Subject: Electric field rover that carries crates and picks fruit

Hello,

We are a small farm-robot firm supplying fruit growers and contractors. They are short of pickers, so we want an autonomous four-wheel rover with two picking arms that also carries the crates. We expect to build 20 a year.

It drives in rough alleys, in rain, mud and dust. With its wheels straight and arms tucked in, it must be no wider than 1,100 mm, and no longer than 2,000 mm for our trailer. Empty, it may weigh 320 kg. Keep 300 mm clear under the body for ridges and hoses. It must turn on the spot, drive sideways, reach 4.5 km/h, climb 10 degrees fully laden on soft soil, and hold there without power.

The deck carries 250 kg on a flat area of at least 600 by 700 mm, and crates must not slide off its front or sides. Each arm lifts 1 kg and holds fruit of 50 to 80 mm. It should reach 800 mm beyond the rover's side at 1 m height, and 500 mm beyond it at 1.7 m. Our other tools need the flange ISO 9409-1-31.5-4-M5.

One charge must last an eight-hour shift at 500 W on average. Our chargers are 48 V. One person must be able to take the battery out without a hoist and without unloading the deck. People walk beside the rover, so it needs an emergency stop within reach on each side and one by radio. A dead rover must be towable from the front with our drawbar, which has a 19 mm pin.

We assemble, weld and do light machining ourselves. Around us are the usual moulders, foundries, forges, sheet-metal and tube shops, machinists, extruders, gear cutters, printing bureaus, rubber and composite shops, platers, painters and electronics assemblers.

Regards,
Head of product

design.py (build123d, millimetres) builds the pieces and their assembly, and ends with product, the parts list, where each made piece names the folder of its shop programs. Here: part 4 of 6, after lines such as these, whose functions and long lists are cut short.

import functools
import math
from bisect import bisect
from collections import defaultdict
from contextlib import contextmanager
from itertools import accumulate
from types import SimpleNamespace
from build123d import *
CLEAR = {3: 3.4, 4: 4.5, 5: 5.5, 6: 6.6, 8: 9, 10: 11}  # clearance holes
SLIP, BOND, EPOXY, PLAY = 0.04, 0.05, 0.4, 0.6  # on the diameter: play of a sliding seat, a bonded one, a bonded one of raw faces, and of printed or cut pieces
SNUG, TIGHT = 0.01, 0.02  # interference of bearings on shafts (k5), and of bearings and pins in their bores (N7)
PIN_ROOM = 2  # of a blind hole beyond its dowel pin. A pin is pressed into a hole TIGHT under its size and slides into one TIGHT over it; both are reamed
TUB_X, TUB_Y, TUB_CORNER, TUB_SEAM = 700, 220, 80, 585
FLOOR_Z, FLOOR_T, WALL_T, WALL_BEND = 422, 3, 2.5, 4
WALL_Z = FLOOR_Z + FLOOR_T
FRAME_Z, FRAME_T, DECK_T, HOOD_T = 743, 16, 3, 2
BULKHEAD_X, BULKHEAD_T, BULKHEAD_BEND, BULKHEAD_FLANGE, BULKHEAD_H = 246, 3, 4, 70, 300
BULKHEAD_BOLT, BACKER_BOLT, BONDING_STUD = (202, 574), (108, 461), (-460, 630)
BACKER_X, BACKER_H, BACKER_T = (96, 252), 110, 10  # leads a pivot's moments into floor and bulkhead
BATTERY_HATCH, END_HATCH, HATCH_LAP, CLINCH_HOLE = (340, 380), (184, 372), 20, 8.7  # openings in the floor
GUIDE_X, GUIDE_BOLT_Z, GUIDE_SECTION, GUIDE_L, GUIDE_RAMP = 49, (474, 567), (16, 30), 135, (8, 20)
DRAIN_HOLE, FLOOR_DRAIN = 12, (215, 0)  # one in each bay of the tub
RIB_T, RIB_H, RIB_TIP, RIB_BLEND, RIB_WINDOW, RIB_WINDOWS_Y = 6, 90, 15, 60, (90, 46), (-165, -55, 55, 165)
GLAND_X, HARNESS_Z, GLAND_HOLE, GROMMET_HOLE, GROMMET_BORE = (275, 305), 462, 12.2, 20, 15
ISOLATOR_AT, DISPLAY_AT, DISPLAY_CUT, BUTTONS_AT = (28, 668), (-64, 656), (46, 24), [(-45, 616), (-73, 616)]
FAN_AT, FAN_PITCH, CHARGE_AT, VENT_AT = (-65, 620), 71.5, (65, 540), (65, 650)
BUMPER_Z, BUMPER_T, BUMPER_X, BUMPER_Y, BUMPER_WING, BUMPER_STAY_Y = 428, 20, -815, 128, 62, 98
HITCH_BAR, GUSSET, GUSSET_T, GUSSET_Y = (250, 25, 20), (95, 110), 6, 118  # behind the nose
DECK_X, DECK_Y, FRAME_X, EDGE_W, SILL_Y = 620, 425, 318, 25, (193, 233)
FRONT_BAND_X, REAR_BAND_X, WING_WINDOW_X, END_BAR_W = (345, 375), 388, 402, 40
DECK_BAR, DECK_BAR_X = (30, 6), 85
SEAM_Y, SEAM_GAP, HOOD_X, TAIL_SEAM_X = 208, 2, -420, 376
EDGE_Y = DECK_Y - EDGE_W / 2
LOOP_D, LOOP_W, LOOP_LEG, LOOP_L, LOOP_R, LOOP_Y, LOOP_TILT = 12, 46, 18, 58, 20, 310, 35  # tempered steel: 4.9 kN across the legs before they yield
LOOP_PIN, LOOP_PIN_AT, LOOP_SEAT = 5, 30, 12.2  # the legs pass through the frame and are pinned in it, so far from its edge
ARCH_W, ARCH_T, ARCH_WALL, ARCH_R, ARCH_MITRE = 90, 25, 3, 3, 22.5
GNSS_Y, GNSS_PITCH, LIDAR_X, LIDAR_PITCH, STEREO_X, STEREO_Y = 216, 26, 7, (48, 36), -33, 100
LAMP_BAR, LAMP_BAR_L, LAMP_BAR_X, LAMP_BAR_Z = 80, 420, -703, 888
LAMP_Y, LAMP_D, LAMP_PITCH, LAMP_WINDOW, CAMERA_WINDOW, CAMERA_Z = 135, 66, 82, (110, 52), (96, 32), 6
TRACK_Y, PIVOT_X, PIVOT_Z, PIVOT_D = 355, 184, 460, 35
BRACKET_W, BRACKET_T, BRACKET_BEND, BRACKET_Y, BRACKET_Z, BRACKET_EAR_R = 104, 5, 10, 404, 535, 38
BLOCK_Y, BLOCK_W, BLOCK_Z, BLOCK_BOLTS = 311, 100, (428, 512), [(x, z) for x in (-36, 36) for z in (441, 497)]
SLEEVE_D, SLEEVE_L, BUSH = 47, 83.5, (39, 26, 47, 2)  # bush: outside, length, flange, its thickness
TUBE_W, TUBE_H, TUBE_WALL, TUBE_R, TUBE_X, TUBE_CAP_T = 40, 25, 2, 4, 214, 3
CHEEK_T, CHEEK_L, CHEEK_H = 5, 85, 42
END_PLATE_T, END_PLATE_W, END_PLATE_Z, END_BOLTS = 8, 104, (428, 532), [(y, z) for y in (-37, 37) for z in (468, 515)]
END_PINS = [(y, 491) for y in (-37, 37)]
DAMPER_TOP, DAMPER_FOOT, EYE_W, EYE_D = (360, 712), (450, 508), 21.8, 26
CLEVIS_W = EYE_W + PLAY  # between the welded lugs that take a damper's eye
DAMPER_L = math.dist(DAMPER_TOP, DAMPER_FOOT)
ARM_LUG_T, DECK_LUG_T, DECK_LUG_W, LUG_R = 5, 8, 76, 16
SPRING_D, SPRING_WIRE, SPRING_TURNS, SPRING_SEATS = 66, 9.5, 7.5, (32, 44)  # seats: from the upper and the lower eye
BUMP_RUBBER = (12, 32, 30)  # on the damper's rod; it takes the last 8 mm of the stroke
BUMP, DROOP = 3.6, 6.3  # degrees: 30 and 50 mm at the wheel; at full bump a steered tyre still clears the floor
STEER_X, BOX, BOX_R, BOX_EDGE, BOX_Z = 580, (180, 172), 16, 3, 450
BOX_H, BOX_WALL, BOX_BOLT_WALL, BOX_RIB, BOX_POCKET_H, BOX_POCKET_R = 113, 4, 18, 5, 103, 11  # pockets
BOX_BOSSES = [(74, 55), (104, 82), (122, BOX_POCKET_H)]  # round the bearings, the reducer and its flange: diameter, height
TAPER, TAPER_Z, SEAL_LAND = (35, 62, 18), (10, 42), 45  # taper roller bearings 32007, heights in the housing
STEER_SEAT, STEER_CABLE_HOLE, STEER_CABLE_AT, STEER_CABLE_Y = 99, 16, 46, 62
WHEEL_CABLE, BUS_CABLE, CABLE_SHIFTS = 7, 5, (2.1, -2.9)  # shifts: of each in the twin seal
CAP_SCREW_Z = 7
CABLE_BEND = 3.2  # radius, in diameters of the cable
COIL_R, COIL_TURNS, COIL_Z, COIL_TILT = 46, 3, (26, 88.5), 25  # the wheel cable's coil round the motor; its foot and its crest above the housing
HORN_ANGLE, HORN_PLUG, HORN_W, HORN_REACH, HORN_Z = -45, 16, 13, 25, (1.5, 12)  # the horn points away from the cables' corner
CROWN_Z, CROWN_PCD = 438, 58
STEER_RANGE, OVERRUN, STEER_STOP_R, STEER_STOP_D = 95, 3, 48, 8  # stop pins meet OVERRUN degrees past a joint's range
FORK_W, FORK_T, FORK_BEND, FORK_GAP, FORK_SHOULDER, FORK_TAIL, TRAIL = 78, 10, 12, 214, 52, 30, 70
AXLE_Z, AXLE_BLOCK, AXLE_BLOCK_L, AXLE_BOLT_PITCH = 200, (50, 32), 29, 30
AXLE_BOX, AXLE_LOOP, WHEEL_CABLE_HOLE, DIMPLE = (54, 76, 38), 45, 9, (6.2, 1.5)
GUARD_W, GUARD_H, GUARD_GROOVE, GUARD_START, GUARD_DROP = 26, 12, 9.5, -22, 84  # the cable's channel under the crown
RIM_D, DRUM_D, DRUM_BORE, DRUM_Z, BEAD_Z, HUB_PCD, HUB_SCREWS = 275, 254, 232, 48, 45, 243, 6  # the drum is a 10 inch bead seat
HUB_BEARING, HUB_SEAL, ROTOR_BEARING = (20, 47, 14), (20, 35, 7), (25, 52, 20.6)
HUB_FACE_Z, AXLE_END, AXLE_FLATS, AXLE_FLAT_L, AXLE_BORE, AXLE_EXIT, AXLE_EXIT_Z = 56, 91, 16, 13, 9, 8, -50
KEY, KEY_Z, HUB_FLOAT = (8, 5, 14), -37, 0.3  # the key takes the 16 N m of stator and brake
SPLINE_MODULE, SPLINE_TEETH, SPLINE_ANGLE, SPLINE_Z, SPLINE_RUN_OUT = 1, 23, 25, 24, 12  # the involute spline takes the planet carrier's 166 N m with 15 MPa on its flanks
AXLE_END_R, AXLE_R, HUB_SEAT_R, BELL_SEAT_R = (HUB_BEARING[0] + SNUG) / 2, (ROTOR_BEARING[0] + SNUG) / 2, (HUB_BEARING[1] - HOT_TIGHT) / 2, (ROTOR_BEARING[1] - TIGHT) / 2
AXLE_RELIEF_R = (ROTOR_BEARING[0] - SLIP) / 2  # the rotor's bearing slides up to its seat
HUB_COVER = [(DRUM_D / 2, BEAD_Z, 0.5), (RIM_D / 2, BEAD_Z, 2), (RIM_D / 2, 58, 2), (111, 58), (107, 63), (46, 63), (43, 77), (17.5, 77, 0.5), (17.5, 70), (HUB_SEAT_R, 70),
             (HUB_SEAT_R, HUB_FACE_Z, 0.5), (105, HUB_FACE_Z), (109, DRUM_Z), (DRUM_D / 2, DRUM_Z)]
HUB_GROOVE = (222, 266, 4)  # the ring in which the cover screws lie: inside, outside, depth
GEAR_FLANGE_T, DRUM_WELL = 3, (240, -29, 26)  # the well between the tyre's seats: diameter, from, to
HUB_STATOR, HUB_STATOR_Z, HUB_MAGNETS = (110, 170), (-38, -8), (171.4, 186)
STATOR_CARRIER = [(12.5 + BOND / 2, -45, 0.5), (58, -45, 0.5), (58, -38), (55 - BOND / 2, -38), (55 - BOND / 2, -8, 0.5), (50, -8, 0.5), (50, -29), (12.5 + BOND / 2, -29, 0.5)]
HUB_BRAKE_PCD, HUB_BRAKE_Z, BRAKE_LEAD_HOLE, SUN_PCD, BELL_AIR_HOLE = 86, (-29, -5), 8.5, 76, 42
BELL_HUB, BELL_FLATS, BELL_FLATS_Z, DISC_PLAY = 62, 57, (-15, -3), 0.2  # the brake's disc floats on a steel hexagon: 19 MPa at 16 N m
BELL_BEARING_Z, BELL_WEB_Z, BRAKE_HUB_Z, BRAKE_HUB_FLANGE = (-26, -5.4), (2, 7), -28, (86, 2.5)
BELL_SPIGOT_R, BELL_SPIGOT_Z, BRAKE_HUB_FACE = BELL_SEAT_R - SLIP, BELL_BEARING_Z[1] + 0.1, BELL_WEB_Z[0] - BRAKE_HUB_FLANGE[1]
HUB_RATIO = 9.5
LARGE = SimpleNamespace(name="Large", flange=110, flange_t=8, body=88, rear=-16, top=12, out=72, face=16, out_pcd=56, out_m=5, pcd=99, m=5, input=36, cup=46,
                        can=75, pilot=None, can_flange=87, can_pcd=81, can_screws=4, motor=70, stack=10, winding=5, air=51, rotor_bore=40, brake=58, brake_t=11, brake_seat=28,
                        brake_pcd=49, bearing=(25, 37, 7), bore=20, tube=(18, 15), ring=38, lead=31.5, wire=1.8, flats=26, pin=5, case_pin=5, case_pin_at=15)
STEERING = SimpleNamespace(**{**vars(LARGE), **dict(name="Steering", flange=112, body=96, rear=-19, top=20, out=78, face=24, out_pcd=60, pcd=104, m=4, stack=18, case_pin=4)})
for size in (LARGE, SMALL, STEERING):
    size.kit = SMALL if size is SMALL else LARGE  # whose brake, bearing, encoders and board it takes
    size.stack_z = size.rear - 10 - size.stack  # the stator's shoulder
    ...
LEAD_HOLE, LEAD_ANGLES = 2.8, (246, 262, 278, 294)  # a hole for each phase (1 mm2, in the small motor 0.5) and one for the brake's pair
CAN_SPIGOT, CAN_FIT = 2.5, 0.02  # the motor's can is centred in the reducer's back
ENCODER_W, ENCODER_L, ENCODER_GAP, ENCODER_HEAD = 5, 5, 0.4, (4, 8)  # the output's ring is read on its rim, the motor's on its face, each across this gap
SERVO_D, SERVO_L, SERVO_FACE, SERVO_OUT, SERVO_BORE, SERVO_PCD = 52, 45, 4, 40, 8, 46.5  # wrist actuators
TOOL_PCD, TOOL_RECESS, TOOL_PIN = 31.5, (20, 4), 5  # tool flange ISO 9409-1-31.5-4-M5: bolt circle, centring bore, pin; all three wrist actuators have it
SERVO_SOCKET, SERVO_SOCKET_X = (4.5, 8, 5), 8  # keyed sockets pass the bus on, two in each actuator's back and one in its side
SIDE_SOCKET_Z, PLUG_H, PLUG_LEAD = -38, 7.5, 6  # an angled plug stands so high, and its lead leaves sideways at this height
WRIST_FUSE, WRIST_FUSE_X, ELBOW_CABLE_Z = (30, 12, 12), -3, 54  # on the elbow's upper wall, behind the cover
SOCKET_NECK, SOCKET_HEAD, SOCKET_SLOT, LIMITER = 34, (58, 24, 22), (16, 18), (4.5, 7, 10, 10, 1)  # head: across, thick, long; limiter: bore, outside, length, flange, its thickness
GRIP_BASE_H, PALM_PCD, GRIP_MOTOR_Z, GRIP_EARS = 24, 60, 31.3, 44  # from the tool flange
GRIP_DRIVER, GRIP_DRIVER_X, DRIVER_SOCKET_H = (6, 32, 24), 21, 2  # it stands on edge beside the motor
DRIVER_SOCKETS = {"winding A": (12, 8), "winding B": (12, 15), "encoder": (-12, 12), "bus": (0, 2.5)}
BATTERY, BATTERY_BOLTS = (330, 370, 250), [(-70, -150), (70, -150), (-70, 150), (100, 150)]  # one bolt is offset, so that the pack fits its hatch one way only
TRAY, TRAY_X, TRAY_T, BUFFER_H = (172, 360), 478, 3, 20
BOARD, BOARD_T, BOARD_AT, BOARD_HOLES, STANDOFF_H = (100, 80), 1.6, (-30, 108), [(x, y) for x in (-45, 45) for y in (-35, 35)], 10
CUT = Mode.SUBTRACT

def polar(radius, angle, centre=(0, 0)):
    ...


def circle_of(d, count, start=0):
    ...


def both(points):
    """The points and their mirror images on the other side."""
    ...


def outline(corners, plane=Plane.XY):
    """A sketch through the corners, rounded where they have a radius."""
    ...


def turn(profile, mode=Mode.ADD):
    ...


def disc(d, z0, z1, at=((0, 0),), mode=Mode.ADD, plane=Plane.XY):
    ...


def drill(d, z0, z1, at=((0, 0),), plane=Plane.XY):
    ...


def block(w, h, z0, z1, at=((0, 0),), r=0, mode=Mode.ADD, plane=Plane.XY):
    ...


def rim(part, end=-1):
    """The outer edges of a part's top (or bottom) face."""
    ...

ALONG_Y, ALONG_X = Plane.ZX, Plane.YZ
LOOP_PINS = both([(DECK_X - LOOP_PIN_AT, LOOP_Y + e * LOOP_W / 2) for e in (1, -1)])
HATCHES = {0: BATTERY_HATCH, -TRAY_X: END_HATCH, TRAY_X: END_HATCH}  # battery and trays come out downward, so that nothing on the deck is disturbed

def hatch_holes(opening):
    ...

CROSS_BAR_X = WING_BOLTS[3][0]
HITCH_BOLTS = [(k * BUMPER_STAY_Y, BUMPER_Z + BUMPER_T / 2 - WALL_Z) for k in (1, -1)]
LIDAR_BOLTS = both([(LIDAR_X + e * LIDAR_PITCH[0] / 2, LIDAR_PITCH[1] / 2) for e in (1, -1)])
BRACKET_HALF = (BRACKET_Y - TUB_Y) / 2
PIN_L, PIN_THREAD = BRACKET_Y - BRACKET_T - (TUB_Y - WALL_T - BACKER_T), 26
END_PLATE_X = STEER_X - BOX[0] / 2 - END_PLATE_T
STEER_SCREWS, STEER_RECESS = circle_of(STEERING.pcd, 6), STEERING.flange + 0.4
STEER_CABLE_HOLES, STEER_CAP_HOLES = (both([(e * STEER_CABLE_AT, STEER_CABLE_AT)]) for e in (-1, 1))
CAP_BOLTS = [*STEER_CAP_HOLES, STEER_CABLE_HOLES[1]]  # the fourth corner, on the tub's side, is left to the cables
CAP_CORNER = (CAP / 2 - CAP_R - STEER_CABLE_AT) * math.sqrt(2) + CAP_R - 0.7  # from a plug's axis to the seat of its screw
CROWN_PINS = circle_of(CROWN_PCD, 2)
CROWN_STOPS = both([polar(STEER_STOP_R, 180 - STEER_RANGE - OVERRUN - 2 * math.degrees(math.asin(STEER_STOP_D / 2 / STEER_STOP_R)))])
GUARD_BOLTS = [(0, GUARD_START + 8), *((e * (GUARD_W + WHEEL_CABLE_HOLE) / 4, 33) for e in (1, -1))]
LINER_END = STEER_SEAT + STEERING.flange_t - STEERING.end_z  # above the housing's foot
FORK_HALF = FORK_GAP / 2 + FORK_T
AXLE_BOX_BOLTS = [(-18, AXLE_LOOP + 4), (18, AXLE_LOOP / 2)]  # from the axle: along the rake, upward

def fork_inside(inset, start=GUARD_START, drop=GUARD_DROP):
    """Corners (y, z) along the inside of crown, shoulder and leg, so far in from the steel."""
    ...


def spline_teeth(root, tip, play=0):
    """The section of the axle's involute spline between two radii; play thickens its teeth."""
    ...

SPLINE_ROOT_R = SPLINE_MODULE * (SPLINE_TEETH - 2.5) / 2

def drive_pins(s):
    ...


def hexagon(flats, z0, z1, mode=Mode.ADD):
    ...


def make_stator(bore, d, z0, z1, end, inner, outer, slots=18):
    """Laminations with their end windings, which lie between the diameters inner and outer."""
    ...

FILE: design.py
def make_hub_stator():
    return make_stator(*HUB_STATOR, *HUB_STATOR_Z, 8, HUB_STATOR[0] + 10, HUB_STATOR[1] - 4)


def make_hall_board():
    z = HUB_STATOR_Z[0] - 8
    with BuildPart() as board:
        revolve(Rot(0, 0, -150) * outline([(60, z), (82, z), (82, z - 1.6), (60, z - 1.6)], Plane.XZ), Axis.Z, 120)
        block(4, 4, z - 3, z - 1.6, [polar(78, a) for a in (-130, -90, -50)])
    return board.part


def make_brake(d, bore, z0, z1, pcd, m):
    """Coil body, armature and end plate, with the gap in which the disc runs; it is screwed on at z0."""
    gap = z1 - 5
    with BuildPart() as brake:
        turn([(bore / 2 + 1, z0), (d / 2, z0, 0.5), (d / 2, z1, 0.5), (bore / 2 + 1, z1), (bore / 2 + 1, gap + 3), (pcd / 2 - m, gap + 3), (pcd / 2 - m, gap), (bore / 2 + 1, gap)])
        drill(m, z0, z0 + 2 * m, circle_of(pcd, 3, 90))
    return brake.part


def make_brake_disc(hub, flats, z1, pcd, m, count=2):
    with BuildPart() as brake_disc:
        disc(pcd - 2 * m - 1, z1 - 4.9, z1 - 2.1)
        with BuildSketch(Plane.XY.offset(z1 - 5)):
            Circle((hub + DISC_PLAY) / 2)
            for i in range(count // 2):
                Rectangle(2 * hub, flats + DISC_PLAY / 2, rotation=360 * i / count, mode=Mode.INTERSECT)
        extrude(amount=5, mode=CUT)
    return brake_disc.part


PLANET_AT, SUN_D, PLANET_D, RING_D = 58.5, 42, (75, 27), 144  # pitch sizes: 28, 50 and 18, 96 teeth of module 1.5


def make_ring_gear():
    top = DRUM_Z - GEAR_FLANGE_T
    with BuildPart() as ring:
        turn([(44, 10), (102, 10), (102, top - 5), (DRUM_BORE / 2 - SLIP, top - 5), (DRUM_BORE / 2 - SLIP, top), (DRUM_D / 2 - SLIP, top), (DRUM_D / 2 - SLIP, DRUM_Z), (RING_D / 2 + 8, DRUM_Z),
              (RING_D / 2 + 8, top - 1), (RING_D / 2 + 0.2, top - 1), (RING_D / 2 + 0.2, 29), (99, 29), (99, 13), (44, 13)])
        drill(CLEAR[5], top, DRUM_Z, circle_of(HUB_PCD, HUB_SCREWS))
    return ring.part


def make_planets():
    bore, pins = AXLE_RELIEF_R + BOND / 2, circle_of(2 * PLANET_AT, 3)
    with BuildPart() as planets:
        turn([(bore, BELL_BEARING_Z[1]), (15, BELL_BEARING_Z[1]), (15, 36), (22, 36), (22, 45), (70, 45), (70, 53), (17, 53), (17, HUB_FACE_Z), (0, HUB_FACE_Z), (0, SPLINE_Z), (bore, SPLINE_Z)])
        disc(PLANET_D[0] - 0.4, 16, 28, pins)
        disc(PLANET_D[1] - 0.4, 28, 44, pins)
        disc(10, 44, 45, pins)
        extrude(Pos(0, 0, SPLINE_Z) * spline_teeth(SPLINE_ROOT_R + 0.45, AXLE_R + 0.2, BOND), HUB_FACE_Z - SPLINE_Z, dir=(0, 0, 1), mode=CUT)
    return planets.part

def make_sun_gear():
    with BuildPart() as sun:
        turn([(15.5, 3), (22 - SLIP, 3), (22 - SLIP, 7), (43, 7), (43, 14), (SUN_D / 2 - 0.2, 14), (SUN_D / 2 - 0.2, 29), (15.5, 29)])
        drill(4, 7, 14, circle_of(SUN_PCD, 3))
    return sun.part


def make_reducer_housing(s):
    with BuildPart() as housing:
        disc(s.body - SLIP, s.rear, s.top)
        disc(s.flange, 0, s.flange_t)
        drill(s.out + 0.6, s.face - 14.3, s.top)
        drill(s.bore + 6, s.rear, s.top)
        drill(CLEAR[s.m], 0, s.flange_t, circle_of(s.pcd, 6))
        drill(s.can, s.rear, s.rear + CAN_SPIGOT + 0.5)
        drill(s.case_pin - TIGHT, 0, 8, both([polar(s.pcd / 2, s.case_pin_at)]))
        if s is LARGE:
            drill(s.m, 0, s.flange_t, circle_of(s.pcd, 6, 30))
        if s.kit is LARGE:
            drill(3, s.rear, s.rear + 8, circle_of(s.can_pcd, s.can_screws))
        else:
            drill(6, s.top - 4, s.top, circle_of(s.pcd, 6))
    return housing.part


def make_reducer_output(s):
    with BuildPart() as output:
        turn([(s.bore / 2 + 3, s.face - 14), (s.out / 2, s.face - 14), (s.out / 2, s.face, 0.5), (s.tube[0] / 2 + 4, s.face), (s.tube[0] / 2 + 4, s.face - 3), (s.tube[0] / 2 + 0.2, s.face - 3),
              (s.tube[0] / 2 + 0.2, s.face - 6), (s.bore / 2 + 3, s.face - 6)])
        drill(s.out_m, s.face - 12, s.face, circle_of(s.out_pcd, 6))
        drill(s.pin - TIGHT, s.face - 5 - PIN_ROOM, s.face, both([(0, s.out_pcd / 2)]))
    return output.part


def make_reducer_input(s):
    with BuildPart() as shaft:
        turn([(s.bore / 2, s.rear - 6), (s.input / 2, s.rear - 6, 0.3), (s.input / 2, s.rear - 0.3), (s.bore / 2 + 2.7, s.rear - 0.3), (s.bore / 2 + 2.7, s.face - 6.5), (s.bore / 2, s.face - 6.5)])
        drill(3 + BOND, s.rear - 6, s.rear - 2, drive_pins(s))
    return shaft.part


def make_joint_stator(s):
    return make_stator(s.air, s.motor, s.stack_z, s.stack_z + s.stack, s.winding, s.air + 2.6, s.motor - 4, 12)


def make_drive_board(s):
    """Servo drive with both encoders' readers; a low socket on +x and a tall one on -x pass the bus on."""
    r, top, hole = s.can / 2 - 1, s.board_z - 1.6, s.tube[0] + ENCODER_W + 2 * ENCODER_GAP
    with BuildPart() as board:
        disc(2 * r, top, s.board_z)
        block(*ENCODER_HEAD[::-1], s.end_z + 0.4, top, [(0, hole / 2 + ENCODER_HEAD[0] / 2 - 1)])  # this head stands beside the output's ring, so that the board lifts off over it
        block(3, 3, s.board_z, s.back_z - 3.5 - ENCODER_GAP, [(0, -(s.ring + hole) / 4)])  # and this one faces the motor's ring
        drill(hole, s.end_z, s.board_z)
        drill(3.2, top, s.board_z, circle_of(s.brake_pcd, 3, 30))
        block(8, 9, top - 5, top, [(r - 5, 0)])
        block(6, 9, s.end_z - 8, top, [(5 - r, 0)])
        block(5, 5, top - 1.2, top, [polar(r - 6, a) for a in (64, 90, 116, 215, 325)])
    return board.part


def make_servo_case():
    with BuildPart() as case:
        turn([(SERVO_BORE / 2, -SERVO_L), (SERVO_D / 2, -SERVO_L, 0.5), (SERVO_D / 2, 0, 0.3), (SERVO_OUT / 2 + 0.3, 0), (SERVO_OUT / 2 + 0.3, -6.3), (SERVO_BORE / 2, -6.3)])
        drill(3, -7, 0, circle_of(SERVO_PCD, 4))
        drill(3, -SERVO_L, 7 - SERVO_L, circle_of(SERVO_PCD, 4, 45))
        block(*SERVO_SOCKET[:2], -SERVO_L, SERVO_SOCKET[2] - SERVO_L, [(e * SERVO_SOCKET_X, 0) for e in (1, -1)], mode=CUT)
        block(*SERVO_SOCKET[1::-1], SERVO_D / 2 - SERVO_SOCKET[2], SERVO_D / 2, [(0, SIDE_SOCKET_Z)], mode=CUT, plane=ALONG_X)
    return case.part


def make_actuator_plug():
    with BuildPart() as plug:
        block(*SERVO_SOCKET[:2], -SERVO_SOCKET[2], PLUG_H)
    return plug.part


def make_limiter():
    bore, d, length, flange, t = LIMITER
    with BuildPart() as limiter:
        turn([(bore / 2, 0), (d / 2, 0, 0.3), (d / 2, length - t), (flange / 2, length - t), (flange / 2, length), (bore / 2, length)])
    return limiter.part


def make_wrist_fuse():
    with BuildPart() as holder:
        block(*WRIST_FUSE[:2], -WRIST_FUSE[2] / 2, WRIST_FUSE[2] / 2, r=1)
    return holder.part


def make_servo_output():
    r, floor = TOOL_RECESS[0] / 2, SERVO_FACE - TOOL_RECESS[1]
    with BuildPart() as output:
        turn([(SERVO_BORE / 2, -6), (SERVO_OUT / 2, -6), (SERVO_OUT / 2, SERVO_FACE, 0.3), (r, SERVO_FACE, 0.3), (r, floor), (SERVO_BORE / 2, floor)])
        drill(5, -4, SERVO_FACE, circle_of(TOOL_PCD, 4, 45))
        drill(TOOL_PIN + TIGHT, -3, SERVO_FACE, [(TOOL_PCD / 2, 0)])  # its pin slides in with retaining compound, so that no press loads the actuator's bearing
    return output.part


def make_grip_motor():
    with BuildPart() as motor:
        disc(36, -20, 0)
        block(8, GRIP_EARS + 8, -1.5, 0, r=3.9)
        drill(CLEAR[3], -1.5, 0, both([(0, GRIP_EARS / 2)]))
        drill(6.1, -15, 0)
    return motor.part


def make_grip_driver():
    """Its sockets look toward -x."""
    t, w, h = GRIP_DRIVER
    with BuildPart() as driver:
        block(t, w, 0, h, [(t / 2, 0)], r=1)
        block(6, 4, -DRIVER_SOCKET_H, 0, DRIVER_SOCKETS.values(), plane=ALONG_X)
    return driver.part


def make_unit(size, pitch):
    """A cased electrical unit: two M4 threads below, ribs and a terminal strip on top."""
    w, d, h = size
    with BuildPart() as unit:
        block(w, d, 0, h - 8, r=3)
        block(w - 10, 14, h - 8, h)
        if d > 55:
            block(w - 10, 3, h - 8, h - 2, both([(0, y) for y in range(14, int(d / 2) - 2, 9)]))
        drill(4, 0, 8, [(e * pitch / 2, 0) for e in (1, -1)])
    return unit.part


BATTERY_POSTS = {"plus": (-130, -40), "minus": (130, -40), "charge": (130, 60), "data": (-130, 60)}


def make_battery():
    with BuildPart() as battery:
        block(*BATTERY[:2], 0, BATTERY[2] - 40, r=8)
        block(BATTERY[0] - 110, BATTERY[1] - 20, 0, BATTERY[2], r=8)
        block(36, 30, 0, BATTERY[2] - 16, BATTERY_POSTS.values(), r=4)
        drill(8, 0, 16, BATTERY_BOLTS)
    return battery.part


def make_buffer():
    with BuildPart() as buffer:
        disc(20, 0, BUFFER_H)
        drill(6, 0, 6)
        drill(6, BUFFER_H - 6, BUFFER_H)
    return buffer.part


def make_clinch_nut():
    with BuildPart() as nut:
        turn([(3, -0.9), (CLINCH_HOLE / 2, -0.9), (CLINCH_HOLE / 2, 0), (5.5, 0), (5.5, 4), (3, 4)])
    return nut.part


def make_standoff():
    with BuildPart() as standoff:
        hexagon(5.5, 0, STANDOFF_H)
        drill(3, 0, STANDOFF_H)
    return standoff.part


def make_panel_part(thread, head, rise, deep):
    """A button or socket that goes through a panel from z = 0 down and takes a nut behind it."""
    with BuildPart() as part:
        turn([(0, -deep), (thread / 2, -deep), (thread / 2, 0), (head / 2, 0), (head / 2, rise / 2, rise / 8), (head / 2 - 2, rise / 2), (head / 2 - 2, rise, rise / 5), (0, rise)])
    return part.part


def make_isolator():
    with BuildPart() as isolator:
        block(56, 56, -48, 0, r=8)
        disc(22, 0, 16)
        drill(12, 2, 16)
        disc(10, -60, -48, [(e * 15, 0) for e in (1, -1)])
    return isolator.part


def make_isolator_key():
    with BuildPart() as key:
        turn([(0, 2), (6, 2), (6, 16), (11, 16), (9, 44), (0, 44)])
        block(40, 12, 40, 58, r=5)
        fillet(rim(key), 4)
    return key.part


def make_display():
    with BuildPart() as display:
        block(DISPLAY_CUT[0] + 6, DISPLAY_CUT[1] + 5, 0, 2, r=1)
        block(*DISPLAY_CUT, -20, 0)
    return display.part


FAN_BOLTS = both([(e * FAN_PITCH / 2, FAN_PITCH / 2) for e in (1, -1)])


def make_fan():
    with BuildPart() as fan:
        block(80, 80, 0, 25, r=4)
        drill(76, 0, 25)
        disc(32, 0, 23)
        with Locations((0, 0, 2)), PolarLocations(27, 4):
            Box(24, 4, 4)
        with Locations((0, 0, 14)), PolarLocations(25, 7), Locations(Rot(35, 0, 0)):
            Box(22, 16, 1.2)
        drill(4, 0, 25, FAN_BOLTS)
    return fan.part


def make_air_filter():  # the frame, without its mat
    with BuildPart() as holder:
        block(80, 80, 0, 10, r=4)
        drill(74, 0, 10)
        with Locations((0, 0, 9)), PolarLocations(0, 2, angular_range=180):
            Box(76, 3, 2)
        drill(4, 0, 10, FAN_BOLTS)
    return holder.part


def make_stop_button():
    with BuildPart() as button:
        revolve(outline([(0, -12), (11, -12), (11, 0), (14.5, 0), (14.5, 7), (10, 7), (10, 10), (17, 10), (17, 22, 8), (0, 22)], Plane.XZ), Axis.Z)
    return button.part


def make_stop_contacts():
    with BuildPart() as contacts:
        disc(29, -10, 0)
        block(30, 34, -38, -10)
        drill(22, -10, 0)
    return contacts.part


def make_gnss_antenna():
    """A fluted radome on a flange."""
    with BuildPart() as antenna:
        revolve(outline([(0, 0), (30, 0), (30, 4), (24, 8), (20, 10), (20, 16), (23, 18), (22, 44, 8), (0, 44)], Plane.XZ), Axis.Z)
        drill(6, 20, 44, circle_of(48, 8))
        drill(3, 0, 7, [(e * GNSS_PITCH / 2, 0) for e in (1, -1)])
    return antenna.part


def make_lidar():
    with BuildPart() as lidar:
        block(65, 65, 0, 46, r=8)
        chamfer(rim(lidar), 6)
        revolve(outline([(0, 46), (25, 46), (23, 78, 20), (0, 78)], Plane.XZ), Axis.Z)
        drill(3, 0, 7, [(x - LIDAR_X, y) for x, y in LIDAR_BOLTS])
    return lidar.part


def make_stereo_camera():
    with BuildPart() as camera:
        block(34, 290, -22, 0, [(-10, 0)], r=10)
        fillet(rim(camera, 0), 7)
        block(26, 10, -27, -25, [(y, -9) for y in (-100, 100)], r=3, mode=CUT, plane=ALONG_X)
        drill(4, -8, 0, both([(0, STEREO_Y)]))
    return camera.part


def make_whip():
    with BuildPart() as whip:
        disc(6, -9, 0)
        disc(9, 0, 18)
        disc(7, 0, 24, [(13, 0)], plane=ALONG_Y)
        disc(3.5, 24, 82, [(13, 0)], plane=ALONG_Y)
    return whip.part


def make_lamp():
    with BuildPart() as lamp:
        revolve(outline([(0, -72), (LAMP_D / 2, -72), (LAMP_D / 2, 0), (LAMP_PITCH / 2 + 7, 0), (LAMP_PITCH / 2 + 7, 5), (36, 5), (36, 32, 6), (0, 32)], Plane.XZ), Axis.Z)
        disc(LAMP_PITCH + 14, 5, 26)
        drill(CLEAR[3], 0, 5, both([(0, LAMP_PITCH / 2)]))
        block(10, 12, 5, 26, both([(0, LAMP_PITCH / 2 + 1.5)]), mode=CUT)
    return lamp.part


def make_depth_camera():
    with BuildPart() as camera:
        block(90, 25, -24, 1, r=12)
        drill(9, 0, 1, [(x, 0) for x in (-28, -8, 18, 32)])
        drill(3, -24, -19, [(e * 22.5, 0) for e in (1, -1)])
    return camera.part


def make_tube_plug():
    with BuildPart() as plug:
        block(LAMP_BAR, LAMP_BAR, 0, 3, r=ARCH_R)
        block(LAMP_BAR - 2 * ARCH_WALL, LAMP_BAR - 2 * ARCH_WALL, -12, 0)
        block(LAMP_BAR - 11, LAMP_BAR - 11, -12, 0, mode=CUT)
    return plug.part


# ---- Putting it together: each call places copies, gives them their body and notes the step ----
PLACES, BODIES, STEPS = defaultdict(list), defaultdict(list, chassis=[]), [[]]
JOINS, JOINTS, COUPLES, LOOPS, FOLLOWERS, STOPS, SPRINGS, DRIVES, TOOLS, CABLES, WHEELS, BENDS = [], [], [], [], [], [], [], [], [], [], [], []
SCREWS, DOWELS = set(), set()
X, Y, Z, FLIP = Vector(1, 0, 0), Vector(0, 1, 0), Vector(0, 0, 1), Rot(180, 0, 0)
SIDES, ENDS = {1: "right", -1: "left"}, {-1: "front", 1: "rear"}


def frame(origin, z, x):
    return Location(Plane(origin, x_dir=x, z_dir=z))


def point(at, *xyz):
    return (at * Pos(*xyz)).position


def way(at, local=Z):
    return point(at, *local) - at.position


def listed(vector):
    return [round(v, 4) for v in vector]


def note(piece, at, body):
    PLACES[piece].append(at)
    BODIES[body].append(f"{piece}-{len(PLACES[piece])}")
    return BODIES[body][-1]


def put(names, come, travel):
    """come: the way that it comes from, or a list of moves from its place outward."""
    STEPS[-1].append({"put": list(names), **({"path": [listed(move) for move in come]} if isinstance(come, list) else {"from": listed(come), "travel": travel})})


def fit(piece, at, body="chassis", come=None, travel=40):
    """One copy; it comes along its own z unless come says otherwise."""
    put([name := note(piece, at, body)], way(at) if come is None else come, travel)
    return name


def fit_all(piece, places, body="chassis", come=None, travel=40):
    put(names := [note(piece, at, body) for at in places], way(places[0]) if come is None else come, travel)
    return names


def fit_unit(parts, come, travel):
    """The parts of one bought unit, as (piece, place, body)."""
    put(names := [note(*part) for part in parts], come, travel)
    return names


def screw(kind, m, length, at, points=((0, 0),), body="chassis", come=None):
    """Screws whose heads bear on the plane z = 0 of at. All that have no lock nut go in with thread locker."""
    SCREWS.add((kind, m, length))
    return fit_all(f"{kind} screw M{m}x{length}", [at * Pos(x, y) for x, y in points], body, come, length + 1)


def from_tub(move):
    """The way of a piece that is lowered into the tub and then moved to its wall."""
    return [move, Z * 360]


def join(how, first, *others):
    JOINS.extend([first, other, how] for other in others)


def dowel(d, length, deep, holder, at, points, body="chassis", come=None, held="press"):
    """Pins set so deep into the holder, whose face is z = 0 of at."""
    DOWELS.add((d, length))
    join(held, holder, *fit_all(f"Dowel pin {d}x{length}", [at * Pos(x, y, -deep) for x, y in points], body, come, length + 1))


@contextmanager
def group(name, come, travel):
    """What is built aside, then put on as one."""
    STEPS.append([])
    yield
    steps = STEPS.pop()
    STEPS[-1].append({"group": name, "steps": steps})
    put(["@" + name], come, travel)


def joint(name, on, moves, at, axis, limits=None, kind="hinge"):
    JOINTS.append({"name": name, "type": kind, "on": on, "moves": moves, "at": listed(at), "axis": listed(axis), **({"range": list(limits)} if limits else {})})


def bearing(name, at, inner, outer, come, travel):
    return fit_unit([(f"{name} inner ring", at, inner), (f"{name} outer ring", at, outer)], come, travel)


def on(body, at, *points):
    return [(body, point(at, *p)) for p in points]


def fixed(*points):
    return on("chassis", Location(), *points)


def cable(d, corners, finish="black rubber"):
    """A cable through (body, place) corners, each rounded to a little over three diameters."""
    ways = [(b[1] - a[1]).normalized() for a, b in zip(corners, corners[1:])]
    through = [[corners[0][0], listed(corners[0][1]), listed(ways[0])]]
    for (body, place), before, after in zip(corners[1:], ways, ways[1:]):
        reach = CABLE_BEND * d * math.tan(math.radians(before.get_angle(after) / 2))
        for spot, along in ((place - before * reach, before), (place + after * reach, after)):
            if (spot - Vector(through[-1][1])).dot(along) > 1:
                through.append([body, listed(spot), listed(along)])
    CABLES.append({"d": d, "finish": finish, "through": [*through, [corners[-1][0], listed(corners[-1][1]), listed(ways[-1])]]})


def joint_drive(s, name, at, out, case, output, rated, hand=1):
    """Reducer, motor, brake, encoders and board of one joint. case and output are the bodies of the reducer's two sides; rated: torque, peak and speed.
    The reducer passes 80% of 100 times the motor's torque. The motor is built and tried by itself, and then slides on. The encoders' zero is set on the bench against
    the two dowel pins, which clock the drive in both links, so that it holds after a refit."""
    n, kit, rotor, back = s.name, s.kit.name, f"{name} rotor", way(at, -Z)
    tail = at * Pos(0, 0, s.wall_z - s.kit.wall_z)
    housing, face, shaft_in = fit_unit([(f"{n} reducer housing", at, case), (f"{n} reducer output", out, output), (f"{n} reducer input", at, rotor)], -back, 40)
    with group(f"{name} motor", back, 12):
        can = fit(f"{n} motor can", at, case)
        inner, outer = bearing(f"{kit} rotor bearing", at * Pos(0, 0, s.back_z + 1), rotor, case, -back, 65)
        fit_unit([(f"{kit} brake", tail, case), (f"{kit} brake disc", tail, rotor)], -back, 55)
        screw("Cap", 3, 12 if s.kit is LARGE else 10, at * Pos(0, 0, s.back_z) * FLIP, circle_of(s.brake_pcd, 3, -90), case)
        stator = fit(f"{n} stator", at, case, travel=40)
        with group(rotor, -back, 70):
            shaft = fit(f"{n} rotor shaft", at, rotor)
            magnets = fit(f"{n} rotor", at, rotor, back, 50)
            dowel(3, 8, 5, shaft, at * Pos(0, 0, s.rear - 6), drive_pins(s), rotor)
        ring = fit(f"{kit} motor encoder ring", at * Pos(0, 0, s.back_z - 3.5), rotor, back, 10)
        fit(f"{kit} drive board", tail, case, back, 10)
        screw("Cap", 3, 8, at * Pos(0, 0, s.board_z - 1.6) * FLIP, circle_of(s.brake_pcd, 3, -30), case)
    if s.kit is LARGE:
        screw("Cap", 3, 10, at * Pos(0, 0, s.rear - 4) * FLIP, circle_of(s.can_pcd, s.can_screws), case)
    liner = fit(f"{n} cable liner", at, output, travel=s.face - s.end_z + 5)
    join("glue", liner, face, fit(f"{kit} output encoder ring", at * Pos(0, 0, s.end_z), output, back, 10))
    dowel(s.pin, 10, 5, face, out * Pos(0, 0, s.face), [(0, hand * s.out_pcd / 2)], output)
    if s is STEERING:
        dowel(s.case_pin, 10, 5, housing, at * Pos(0, 0, s.flange_t), [polar(s.pcd / 2, s.case_pin_at)], case)
    else:
        dowel(s.case_pin, 12 if s.pilot else 10, 4 if s.pilot else 5, housing, at * FLIP, [polar(s.pcd / 2, -hand * s.case_pin_at)], case)
    join("glue", shaft, magnets, ring)
    join("glue", can, stator)
    join("press", shaft, inner)
    join("press", can, outer)
    joint(rotor, case, rotor, at.position, way(at))
    COUPLES.append({"follows": rotor, "drive": name, "ratio": -100, "between": [shaft_in, face], "unit": True})
    DRIVES.append({"joint": name, "by": [stator, magnets], "rated": rated[0], "peak": rated[1], "speed": rated[2], "brake": True})
    for angle, colour in zip(LEAD_ANGLES, ("yellow", "green", "blue", "red")):  # three phases and the brake's pair, to the board
        cable(s.wire, on(case, at, (*polar(s.lead, angle), s.stack_z - s.winding), (*polar(s.lead, angle), s.board_z)), f"{colour} plastic")
    return liner


def low_socket(s):
    """Where a cable meets the drive board's low socket, and a point before it."""
    return (s.can / 2 - 2, 0, s.board_z - 4.2), (s.can / 2 + 14, 0, s.board_z - 4.2)


def through_liner(s):
    """From the liner's end over to the drive board's tall socket."""
    return (2, 0, s.end_z - 5.5), (9 - s.can / 2, 0, s.end_z - 5.5)


def build_tub():
    floor = fit("Floor", Pos(0, 0, FLOOR_Z))
    join("press", floor, *fit_all("Clinch nut M6", [Pos(middle + x, y, WALL_Z) for middle, opening in HATCHES.items() for x, y in hatch_holes(opening)], travel=6))
    walls = [fit("Side wall", frame((0, y, WALL_Z), -Y, X), come=Z) for y in (TUB_Y, WALL_T - TUB_Y)]
    ends = [fit(piece, frame((e * TUB_X, 0, WALL_Z), X * -e, Z), come=Z) for e, piece in ((-1, "Nose"), (1, "Tail"))]
    join("weld", floor, *walls, *ends)  # TIG
    fit("Drain valve", Pos(*FLOOR_DRAIN, WALL_Z), come=-Z, travel=12)
    for end in ends:
        join("weld", end, *walls)
    behind_nose = frame((WALL_T - TUB_X, 0, WALL_Z), X, Y)
    join("weld", bar := fit("Hitch bar", behind_nose, come=Z), floor, ends[0])
    for k in SIDES:
        join("weld", fit("Hitch gusset", frame((WALL_T - TUB_X, k * GUSSET_Y + GUSSET_T / 2, WALL_Z), -Y, X), come=Z), bar, floor, ends[0])
    for e in ENDS:
        backers = [fit("Pivot backer", frame((0, k * (TUB_Y - WALL_T - BACKER_T / 2) + e * BACKER_T / 2, WALL_Z), Y * -e, X * e), come=Z) for k in SIDES]
        join("weld", floor, *backers)
        join("weld", fit("Bulkhead", frame((e * BULKHEAD_X, 0, WALL_Z), X * -e, Z), come=Z, travel=320), floor, *backers)
        join("weld", fit("Deck rib", frame((e * DAMPER_TOP[0] - RIB_T / 2, 0, FRAME_Z), X, Y), come=Z, travel=100), *walls)
    frames, sills = {e: fit(piece, Pos(0, 0, FRAME_Z)) for e, piece in ((-1, "Front frame"), (1, "Rear frame"))}, []
    for (e, end_frame), end in zip(frames.items(), ends):
        join("weld", end_frame, end, *walls, f"Deck rib-{(e + 3) // 2}")
        for y in (k * TRACK_Y + side for k in SIDES for side in (CLEVIS_W / 2 + DECK_LUG_T, -CLEVIS_W / 2)):
            join("weld", end_frame, fit("Deck lug", frame((e * DAMPER_TOP[0], y, DAMPER_TOP[1]), -Y, X), come=-Z))
    for k, wall in zip(SIDES, walls):
        turned = lambda x, y: Pos(x, k * y, FRAME_Z + (k < 0) * FRAME_T) * (FLIP if k < 0 else Location())
        sill, edge = fit("Sill", turned(0, sum(SILL_Y) / 2), come=Z), fit("Edge bar", turned(0, EDGE_Y), come=Z)
        sills.append(sill)
        join("weld", sill, *frames.values(), wall)
        join("weld", edge, *frames.values())
        join("weld", fit("Cross bar", turned(CROSS_BAR_X, (SILL_Y[1] + DECK_Y - EDGE_W) / 2), come=Z), sill, edge)
        fit("Lashing loop", frame((DECK_X, k * LOOP_Y, FRAME_Z + FRAME_T / 2), X, Y), travel=END_BAR_W + 5)
    dowel(LOOP_PIN, FRAME_T, FRAME_T, frames[1], Pos(0, 0, FRAME_Z + FRAME_T), LOOP_PINS)
    join("weld", frames[-1], fit("Deck bar", Pos(HOOD_X + SEAM_GAP / 2, 0, FRAME_Z + FRAME_T - DECK_BAR[1] / 2)))
    for e in ENDS:
        join("weld", fit("Deck bar", frame((e * DECK_BAR_X, 0, FRAME_Z + FRAME_T - DECK_BAR[0] / 2), -X, Z), come=Z), *sills)
    for k in SIDES:
        outside = frame((0, k * TUB_Y, 0), Y * k, X * -k)  # its points are (-k * x, z)
        at_both_ends = lambda *points: [(e * x, z) for e in ENDS for x, z in points]
        for e in ENDS:
            fit("Battery guide", outside * Pos(e * GUIDE_X, sum(GUIDE_BOLT_Z) / 2, -WALL_T) * frame((-GUIDE_SECTION[0] / 2, 0, 0), X, -Z), come=from_tub(Y * (-k * 60)))
        screw("Button", 6, 12, outside, at_both_ends(BACKER_BOLT, *((GUIDE_X, z) for z in GUIDE_BOLT_Z)))
        screw("Button", 6, 16, outside, at_both_ends(BULKHEAD_BOLT))
        fit_all("Lock nut M6", [outside * Pos(x, z, -WALL_T - BULKHEAD_T) * FLIP for x, z in at_both_ends(BULKHEAD_BOLT)], come=from_tub(Y * (-k * 60)))
        stud = outside * Pos(-k * BONDING_STUD[0], BONDING_STUD[1])
        screw("Button", 6, 12, stud)
        fit("Lock nut M6", stud * Pos(0, 0, -WALL_T) * FLIP, come=from_tub(Y * (-k * 60)))
        glands = [outside * Pos(p) for p in at_both_ends(*((x, HARNESS_Z) for x in GLAND_X))]
        fit_all("Cable gland", glands, travel=12)
        fit_all("Gland nut", [at * Pos(0, 0, -WALL_T) * FLIP for at in glands], come=from_tub(Y * (-k * 60)))
    fit("Bumper", Pos(0, 0, BUMPER_Z), come=-X)
    screw("Cap", 10, 40, behind_nose * Pos(0, 0, HITCH_BAR[2]), HITCH_BOLTS, come=from_tub(X * 130))


def build_wheel(name, at, fork):
    """A geared hub motor with its tyre; +z of at is the rover's outside."""
    wheel, rotor, out = f"{name} wheel", f"{name} wheel rotor", way(at)
    axle = fit("Axle", at, fork)
    join("press", axle, fit("Key", at * frame((0, ROTOR_BEARING[0] / 2 - KEY[1] / 2, KEY_Z), Y, Z), fork, travel=8), fit("Cable sleeve", at * Pos(0, 0, -AXLE_END), fork, -out, 12))
    with group(f"{name} stator", -out, 90):
        carrier = fit("Stator carrier", at * Rot(0, 0, 90), fork)
        fit_unit([("Hub brake", at, fork), ("Hub brake disc", at, rotor)], out, 30)
        screw("Cap", 4, 22, at * Pos(0, 0, STATOR_CARRIER[0][1]) * FLIP, circle_of(HUB_BRAKE_PCD, 3, -90), fork)
        stator, _ = fit_unit([("Hub stator", at, fork), ("Hall board", at, fork)], out, 50)
    with group(f"{name} rotor", out, 135):
        bell = fit("Rotor bell", at, rotor)
        with group(f"{name} brake hub", -out, 45):
            brake_hub = fit("Brake hub", at, rotor)
            inner, outer = bearing("Bell bearing", at * Pos(0, 0, BELL_BEARING_Z[0]), fork, rotor, out, 30)
        magnets = fit("Magnet ring", at * Pos(0, 0, HUB_STATOR_Z[0] - 1), rotor, -out)
        ring, planets, sun = fit_unit([("Ring gear", at, wheel), ("Planets", at, fork), ("Sun gear", at, rotor)], out, 20)
        screw("Button", 4, 12, at * Pos(0, 0, BRAKE_HUB_FACE) * FLIP, circle_of(SUN_PCD, 3), rotor)
    join("press", axle, inner)
    join("glue", axle, carrier, planets)  # key and spline carry the torque; a retaining compound of medium strength, which a puller parts cold, keeps them from fretting
    join("glue", carrier, stator)
    join("glue", bell, magnets)
    join("press", brake_hub, outer)
    drum = fit("Hub drum", at, wheel, -out, 140)
    for side, length in ((at, 20), (at * FLIP, 16)):
        if side is not at:
            join("press", drum, tyre := fit("Tyre", at, wheel, -out, 130))
        with group(f"{name} cover {length}", way(side), 50):
            cover = fit("Hub cover", side, wheel)
            inner, outer = bearing("Hub bearing", side * Pos(0, 0, HUB_FACE_Z), fork, wheel, way(side, -Z), 30)
            join("press", cover, outer, fit("Hub seal", side * Pos(0, 0, HUB_FACE_Z + HUB_BEARING[2]), wheel, travel=10))  # the bearing with a retaining compound for 180 C
        join("press", axle, inner)
        screw("Button", 5, length, side * Pos(0, 0, HUB_COVER[2][1] - HUB_GROOVE[2]), circle_of(HUB_PCD, HUB_SCREWS), wheel)
        fit("Axle block", holder := frame(point(side, 0, 0, AXLE_END - AXLE_FLAT_L), way(side), way(side).cross(Z)), fork, travel=15)
        screw("Set", 6, 8, holder * frame((0, AXLE_FLATS / 2 - DIMPLE[1] + 8, AXLE_FLAT_L / 2), Y, X), body=fork)
    joint(wheel, fork, wheel, at.position, -Y)
    joint(rotor, fork, rotor, at.position, -Y)
    COUPLES.append({"follows": rotor, "drive": wheel, "ratio": -HUB_RATIO, "between": [sun, ring], "unit": True})
    DRIVES.append({"joint": wheel, "by": [stator, magnets], "rated": 90, "peak": 150, "speed": 432, "brake": True})
    WHEELS.append([wheel, tyre])
    # The lead's cores leave the axle side by side: three phases of 1.5 mm2, the Hall bundle and the brake's pair
    for angle, d, colour in ((162, 2.1, "yellow"), (90, 2.1, "green"), (18, 2.1, "blue"), (234, 2, "black"), (306, 1.6, "red")):
        x, z = polar(2.2, angle)
        z += AXLE_EXIT_Z
        end = [(x, -HUB_BRAKE_PCD / 2, z), (x, -HUB_BRAKE_PCD / 2, HUB_BRAKE_Z[0])] if colour == "red" else [(x, -16, z), (2 * x, -60, z), (2 * x, -63, HUB_STATOR_Z[0] - 9.6)]
        cable(d, on(fork, at, (x, z - AXLE_EXIT_Z, AXLE_EXIT_Z - 11), (x, z - AXLE_EXIT_Z, z), *end), f"{colour} plastic")


def build_swing_arm(at, body):
    across = lambda x, y, z: at * frame((x, y, z), -Y, X)
    tubes = [fit("Swing tube", at * frame((TUBE_X, 0, PIVOT_Z + e * TUBE_H / 2), X, Y), body, Z) for e in (-1, 1)]
    join("weld", *tubes)  # MIG
    end = fit("Swing plate", at * frame((END_PLATE_X, 0, PIVOT_Z), X, Y), body)
    join("weld", end, *tubes)
    join("weld", fit("Swing cap", at * frame((TUBE_X, 0, PIVOT_Z), -X, Y), body), *tubes)
    for y in (CLEVIS_W / 2 + ARM_LUG_T, -CLEVIS_W / 2):
        join("weld", fit("Swing lug", across(DAMPER_FOOT[0], y, DAMPER_FOOT[1]), body, Z), tubes[1], end)
    cheeks = [fit("Swing cheek", across(PIVOT_X, y, PIVOT_Z), body, way(at, Y * math.copysign(1, y))) for y in (TUBE_W / 2 + CHEEK_T, -TUBE_W / 2)]
    sleeve = fit("Pivot sleeve", across(PIVOT_X, 0, PIVOT_Z), body, travel=70)
    for cheek in cheeks:
        join("weld", cheek, *tubes, sleeve)
    for e in (1, -1):
        join("press", sleeve, fit("Pivot bush", at * frame((PIVOT_X, e * SLEEVE_L / 2, PIVOT_Z), Y * e, X), body, travel=25))  # sold oversize for an H7 bore; drawn as fitted

def build_corner(e, k):
    name = f"{ENDS[e]} {SIDES[k]}"
    arm, fork, steer = f"{name} swing arm", f"{name} fork", f"{name} steering"
    at, inward = Pos(0, k * TRACK_Y, 0) * Rot(0, 0, 90 - 90 * e), -k * e  # +x of at points to this end of the rover; inward is its y toward the tub
    box, wall = at * Pos(STEER_X, 0, BOX_Z), frame((e * PIVOT_X, k * TUB_Y, PIVOT_Z), Y * k, X * -k)
    drive, hub = box * Pos(0, 0, STEER_SEAT + STEERING.flange_t) * FLIP, at * frame((STEER_X + TRAIL, 0, AXLE_Z), Y * -inward, X)
    fit("Pivot bracket", frame((e * PIVOT_X, k * (TUB_Y + BRACKET_HALF), BRACKET_Z), -Z, X * -k), come=Y * k)
    fit("Pivot block", wall * Pos(0, 0, BRACKET_T), come=-Z, travel=100)
    screw("Cap", 8, 35, wall * Pos(0, 0, -WALL_T - BACKER_T) * Rot(0, 180, 0), [(x, z - PIVOT_Z) for x, z in BLOCK_BOLTS], come=from_tub(Y * (-k * 80)))
    with group(f"{name} corner", X * e, 150):
        housing = fit("Steering housing", box, arm)
        low = bearing("Steering bearing", box * Pos(0, 0, TAPER_Z[0] + TAPER[2]) * FLIP, fork, arm, -Z, 30)
        seal = fit("Steering seal", box * Pos(0, 0, 9) * FLIP, arm, -Z, 12)
        spindle = fit("Spindle", at * Pos(STEER_X, 0, CROWN_Z), fork, -Z, 100)
        join("press", spindle, fit("Spindle seal", at * Pos(STEER_X, 0, CROWN_Z + 10), fork, -Z, 25))
        dowel(6, 16, 9, spindle, at * Pos(STEER_X, 0, CROWN_Z) * FLIP, CROWN_PINS, fork)
        dowel(STEER_STOP_D, 24, 14, housing, box * FLIP, [(-STEER_STOP_R, 0)], arm)
        dowel(6, 16, 10, housing, box * frame((-BOX[0] / 2, 0, -BOX_Z), -X, -Y), END_PINS, arm)
        high = bearing("Steering bearing", box * Pos(0, 0, TAPER_Z[1]), fork, arm, Z, 70)
        fit("Spindle nut", box * Pos(0, 0, TAPER_Z[1] + TAPER[2]), fork, travel=50)
        join("press", housing, low[1], high[1], seal)
        join("press", spindle, low[0])
        top = box * Pos(0, 0, BOX_H) * Rot(0, 0, 45 - 45 * inward)  # turned so that the cables' corner is the tub's
        join("press", housing, fit("Twin seal", top * Pos(STEER_CABLE_HOLES[0]) * Rot(0, 0, 90 * inward - 90), arm, travel=15))
        with group(f"{name} steering drive", Z, 45):
            liner = joint_drive(STEERING, steer, drive, drive, arm, fork, (95, 160, 60))  # a laden wheel on dry ground, steered standing, asks 65 to 90 N m
            face = drive * Pos(0, 0, STEERING.face)
            join("glue", spindle, fit("Steering coupling", face * FLIP, fork, -Z))  # a retaining compound of medium strength fills the hexagon's play, and cures with the drive screwed home
            screw("Cap", 5, 16, face * Pos(0, 0, 6), circle_of(STEERING.out_pcd, 6), fork)
        screw("Cap", 4, 16, drive * FLIP, STEER_SCREWS, arm)
        join("glue", liner, fit("Cable horn", box * Pos(0, 0, LINER_END) * Rot(0, 0, inward * HORN_ANGLE), fork, travel=HORN_PLUG + 5))  # with silicone, so that it can be drawn off
        plugs = [top * frame((x, y, 0), Z, (x, y, 0)) for x, y in CAP_BOLTS]
        join("glue", housing, *fit_all("Cap plug", plugs, arm, travel=15))
        fit("Steering cap", top, arm, travel=95)
        for plug in plugs:
            screw("Cap", 4, 12, plug * frame((CAP_CORNER, 0, CAP_SCREW_Z), X, Y), body=arm)
        with group(f"{name} arm", X * -e, 30):
            build_swing_arm(at, arm)
        screw("Cap", 10, 25, at * frame((END_PLATE_X, 0, 0), -X, -Y), END_BOLTS, arm)
        crown = at * Pos(STEER_X, 0, CROWN_Z) * FLIP
        cover = at * frame((STEER_X + TRAIL, inward * FORK_HALF, AXLE_Z), Y * inward, X * -inward)
        with group(fork, -Z, 40):
            legs = fit("Fork A" if inward < 0 else "Fork B", crown, fork)
            dowel(STEER_STOP_D, 20, FORK_T, legs, crown * FLIP, CROWN_STOPS, fork)
            for side in (hub, hub * FLIP):
                dowel(6, 16, FORK_T, legs, frame(point(side, 0, 0, FORK_GAP / 2) + Z * (AXLE_BLOCK[1] / 2 + 3), way(side, -Z), X), [(0, 0)], fork)
            fit("Wheel socket", socket := cover * Pos(0, AXLE_LOOP, -FORK_T), fork, way(cover, -Z), 25)
            fit("Panel nut M16", socket * Pos(0, 0, FORK_T), fork, travel=15)
        screw("Cap", 8, 20, crown * Pos(0, 0, FORK_T), circle_of(CROWN_PCD, 4, 45), fork)
        fit("Cable guard", guard := crown * Rot(0, 0, 90 + 90 * inward), fork)
        screw("Button", 4, 20, guard * Pos(0, 0, FORK_T + GUARD_H), GUARD_BOLTS, fork)
        with group(f"{name} hub", -Z, 260):
            build_wheel(name, hub, fork)
        for side in (hub, hub * FLIP):
            screw("Button", 10, 20, side * Pos(0, 0, FORK_HALF), [(i * AXLE_BOLT_PITCH / 2, 0) for i in (1, -1)], fork)
        fit("Wheel plug", socket, fork, travel=15)
        fit("Axle cover", cover, fork, travel=40)
        screw("Cap", 4, 40, cover * Pos(0, 0, AXLE_BOX[2] - 5), [(-inward * x, y) for x, y in AXLE_BOX_BOLTS], fork)
    fit("Pivot pin", wall * Pos(0, 0, -WALL_T - BACKER_T), come=from_tub(Y * (-k * (PIN_L + 35))))
    screw("Cap", 10, 25, wall * Pos(0, 0, BRACKET_Y - TUB_Y))

    top, foot, body, rod = point(at, DAMPER_TOP[0], 0, DAMPER_TOP[1]), point(at, DAMPER_FOOT[0], 0, DAMPER_FOOT[1]), f"{name} damper", f"{name} damper rod"
    strut = frame(top, foot - top, Y)
    parts = fit_unit([("Damper body", strut, body), ("Damper rod", strut, rod), ("Damper spring", strut * Pos(0, 0, SPRING_SEATS[0]), body),
                      ("Bump rubber", strut * Pos(0, 0, DAMPER_L - SPRING_SEATS[1] - BUMP_RUBBER[2]), rod)], [X * (-e * 15) - Z * 7, X * (-e * 70), Y * (k * 120)], None)
    for eye, lug, holder in ((top, DECK_LUG_T, "chassis"), (foot, ARM_LUG_T, arm)):
        screw("Button", 10, 5 * math.ceil((2 * lug + EYE_W + 12) / 5), frame(eye + Y * k * (CLEVIS_W / 2 + lug), Y * k, X), body=holder)
        fit("Lock nut M10", frame(eye - Y * k * (CLEVIS_W / 2 + lug), Y * -k, X), holder, travel=14)
    joint(f"{name} suspension", "chassis", arm, point(at, PIVOT_X, 0, PIVOT_Z), Y * -e, (-DROOP, BUMP))
    joint(body, "chassis", body, top, Y)
    joint(rod, body, rod, top, way(strut), kind="slide")
    joint(steer, arm, fork, box.position, Z, (-STEER_RANGE, STEER_RANGE))
    LOOPS.append({"between": [rod, arm], "at": listed(foot), "axis": [0, 1, 0]})
    STOPS.extend({"joint": f"{name} suspension", "at": end, "between": parts[:2]} for end in (-DROOP, BUMP))
    BENDS.append([parts[3], parts[0]])
    SPRINGS.append({"copy": parts[2], "from": [body, listed(point(strut, 0, 0, SPRING_SEATS[0]))], "to": [rod, listed(point(strut, 0, 0, DAMPER_L - SPRING_SEATS[1]))]})
    wire_corner(e, k, at, inward, arm, fork, drive, hub)


def wheel_coil(at, inward, arm, fork):
    """The wheel cable's corners from the foot of its coil, round the steering's motor and over the horn to the axis. The coil is 950 long and takes the steering by bending: at the stops
    its radius is 42.5 and 50, between the motor's 37.5 and the cap's 56.5. The cable is free over 1,050, so that even as pure twist 95 degrees would be 90 a metre."""
    (foot, crest), r, step = (BOX_Z + BOX_H + z for z in COIL_Z), CABLE_BEND * WHEEL_CABLE, 45
    reach = r * math.tan(math.radians(30))
    aside, drop = polar(r, COIL_TILT)
    count = (360 * COIL_TURNS + 90 - HORN_ANGLE) // step - 1
    corner = lambda i: (*polar(COIL_R / math.cos(math.radians(step / 2)), 90 - step * (i + 0.5)), foot + (crest - 2 * drop - foot) * (i + 1) / count)
    from_horn = [tuple(point(Rot(0, 0, HORN_ANGLE), *p)) for p in ((r + 2 * reach, aside, crest - drop), (r + reach, 0, crest), (0, 0, crest))]
    places = [*map(corner, range(count)), *from_horn]
    return [(arm if i < count - 2 else fork, point(at, STEER_X + x, inward * y, z)) for i, (x, y, z) in enumerate(places)]


def wire_corner(e, k, at, inward, arm, fork, drive, hub):
    """Both cables leave the tub by their glands, follow the swing arm and rise through the twin seal into the cap."""
    side, corner = inward * STEER_CABLE_Y, STEER_X - STEER_CABLE_AT
    def harness(gland, lift, shift, end):
        z, rising = HARNESS_Z + lift, (corner + shift, inward * (STEER_CABLE_AT + shift))
        return [*fixed((e * gland, k * 110, HARNESS_Z), (e * gland, k * (TUB_Y + 40), HARNESS_Z)), *on(arm, at, (gland + 55, side, z), (END_PLATE_X + 12, side, z), (corner - 8, side, z)),
                *on(arm, at, (*rising, BOX_Z + BOX_BOSSES[1][1] - 18), (*rising, end))]
    start, loop = terminal(e, "Wheel controller", -e * 45 + k * 12), inward * (FORK_HALF + 24)
    guarded, leg = [(STEER_X, inward * y, CROWN_Z - z) for y, z in fork_inside(WHEEL_CABLE / 2 + 0.5, 0, GUARD_DROP + 12)], inward * (FORK_GAP / 2 - 8)
    cable(WHEEL_CABLE, [*fixed(start, start + Z * 55, (e * GLAND_X[0], k * 60, start.Z + 55)), *harness(GLAND_X[0], -3, CABLE_SHIFTS[0], BOX_Z + BOX_H + COIL_Z[0]), *wheel_coil(at, inward, arm, fork),
                        *on(fork, at, (STEER_X, 0, CROWN_Z + 20), *guarded, (STEER_X + TRAIL, leg, AXLE_Z + AXLE_LOOP + 40), (STEER_X + TRAIL, leg, AXLE_Z + AXLE_LOOP + 18))])
    cable(WHEEL_CABLE, [*on(fork, at, (STEER_X + TRAIL, loop, AXLE_Z + AXLE_LOOP - 16), (STEER_X + TRAIL, loop, AXLE_Z)), *on(fork, hub, (0, 0, AXLE_EXIT_Z - 11))])
    start = terminal(1, "Fuse block", -20 + 10 * e + 5 * k)
    socket = point(drive, 6 - STEERING.can / 2, inward * -4.5, STEERING.end_z - 4)
    cable(BUS_CABLE, [*fixed(start, (start.X, start.Y, 580), (GLAND_X[1], k * 30, 580), *(((280, k * 30, 690), (-280, k * 30, 690), (-GLAND_X[1], k * 60, 600)) if e < 0 else ())),
                      *harness(GLAND_X[1], 3.6, CABLE_SHIFTS[1], socket.Z), (arm, socket)])
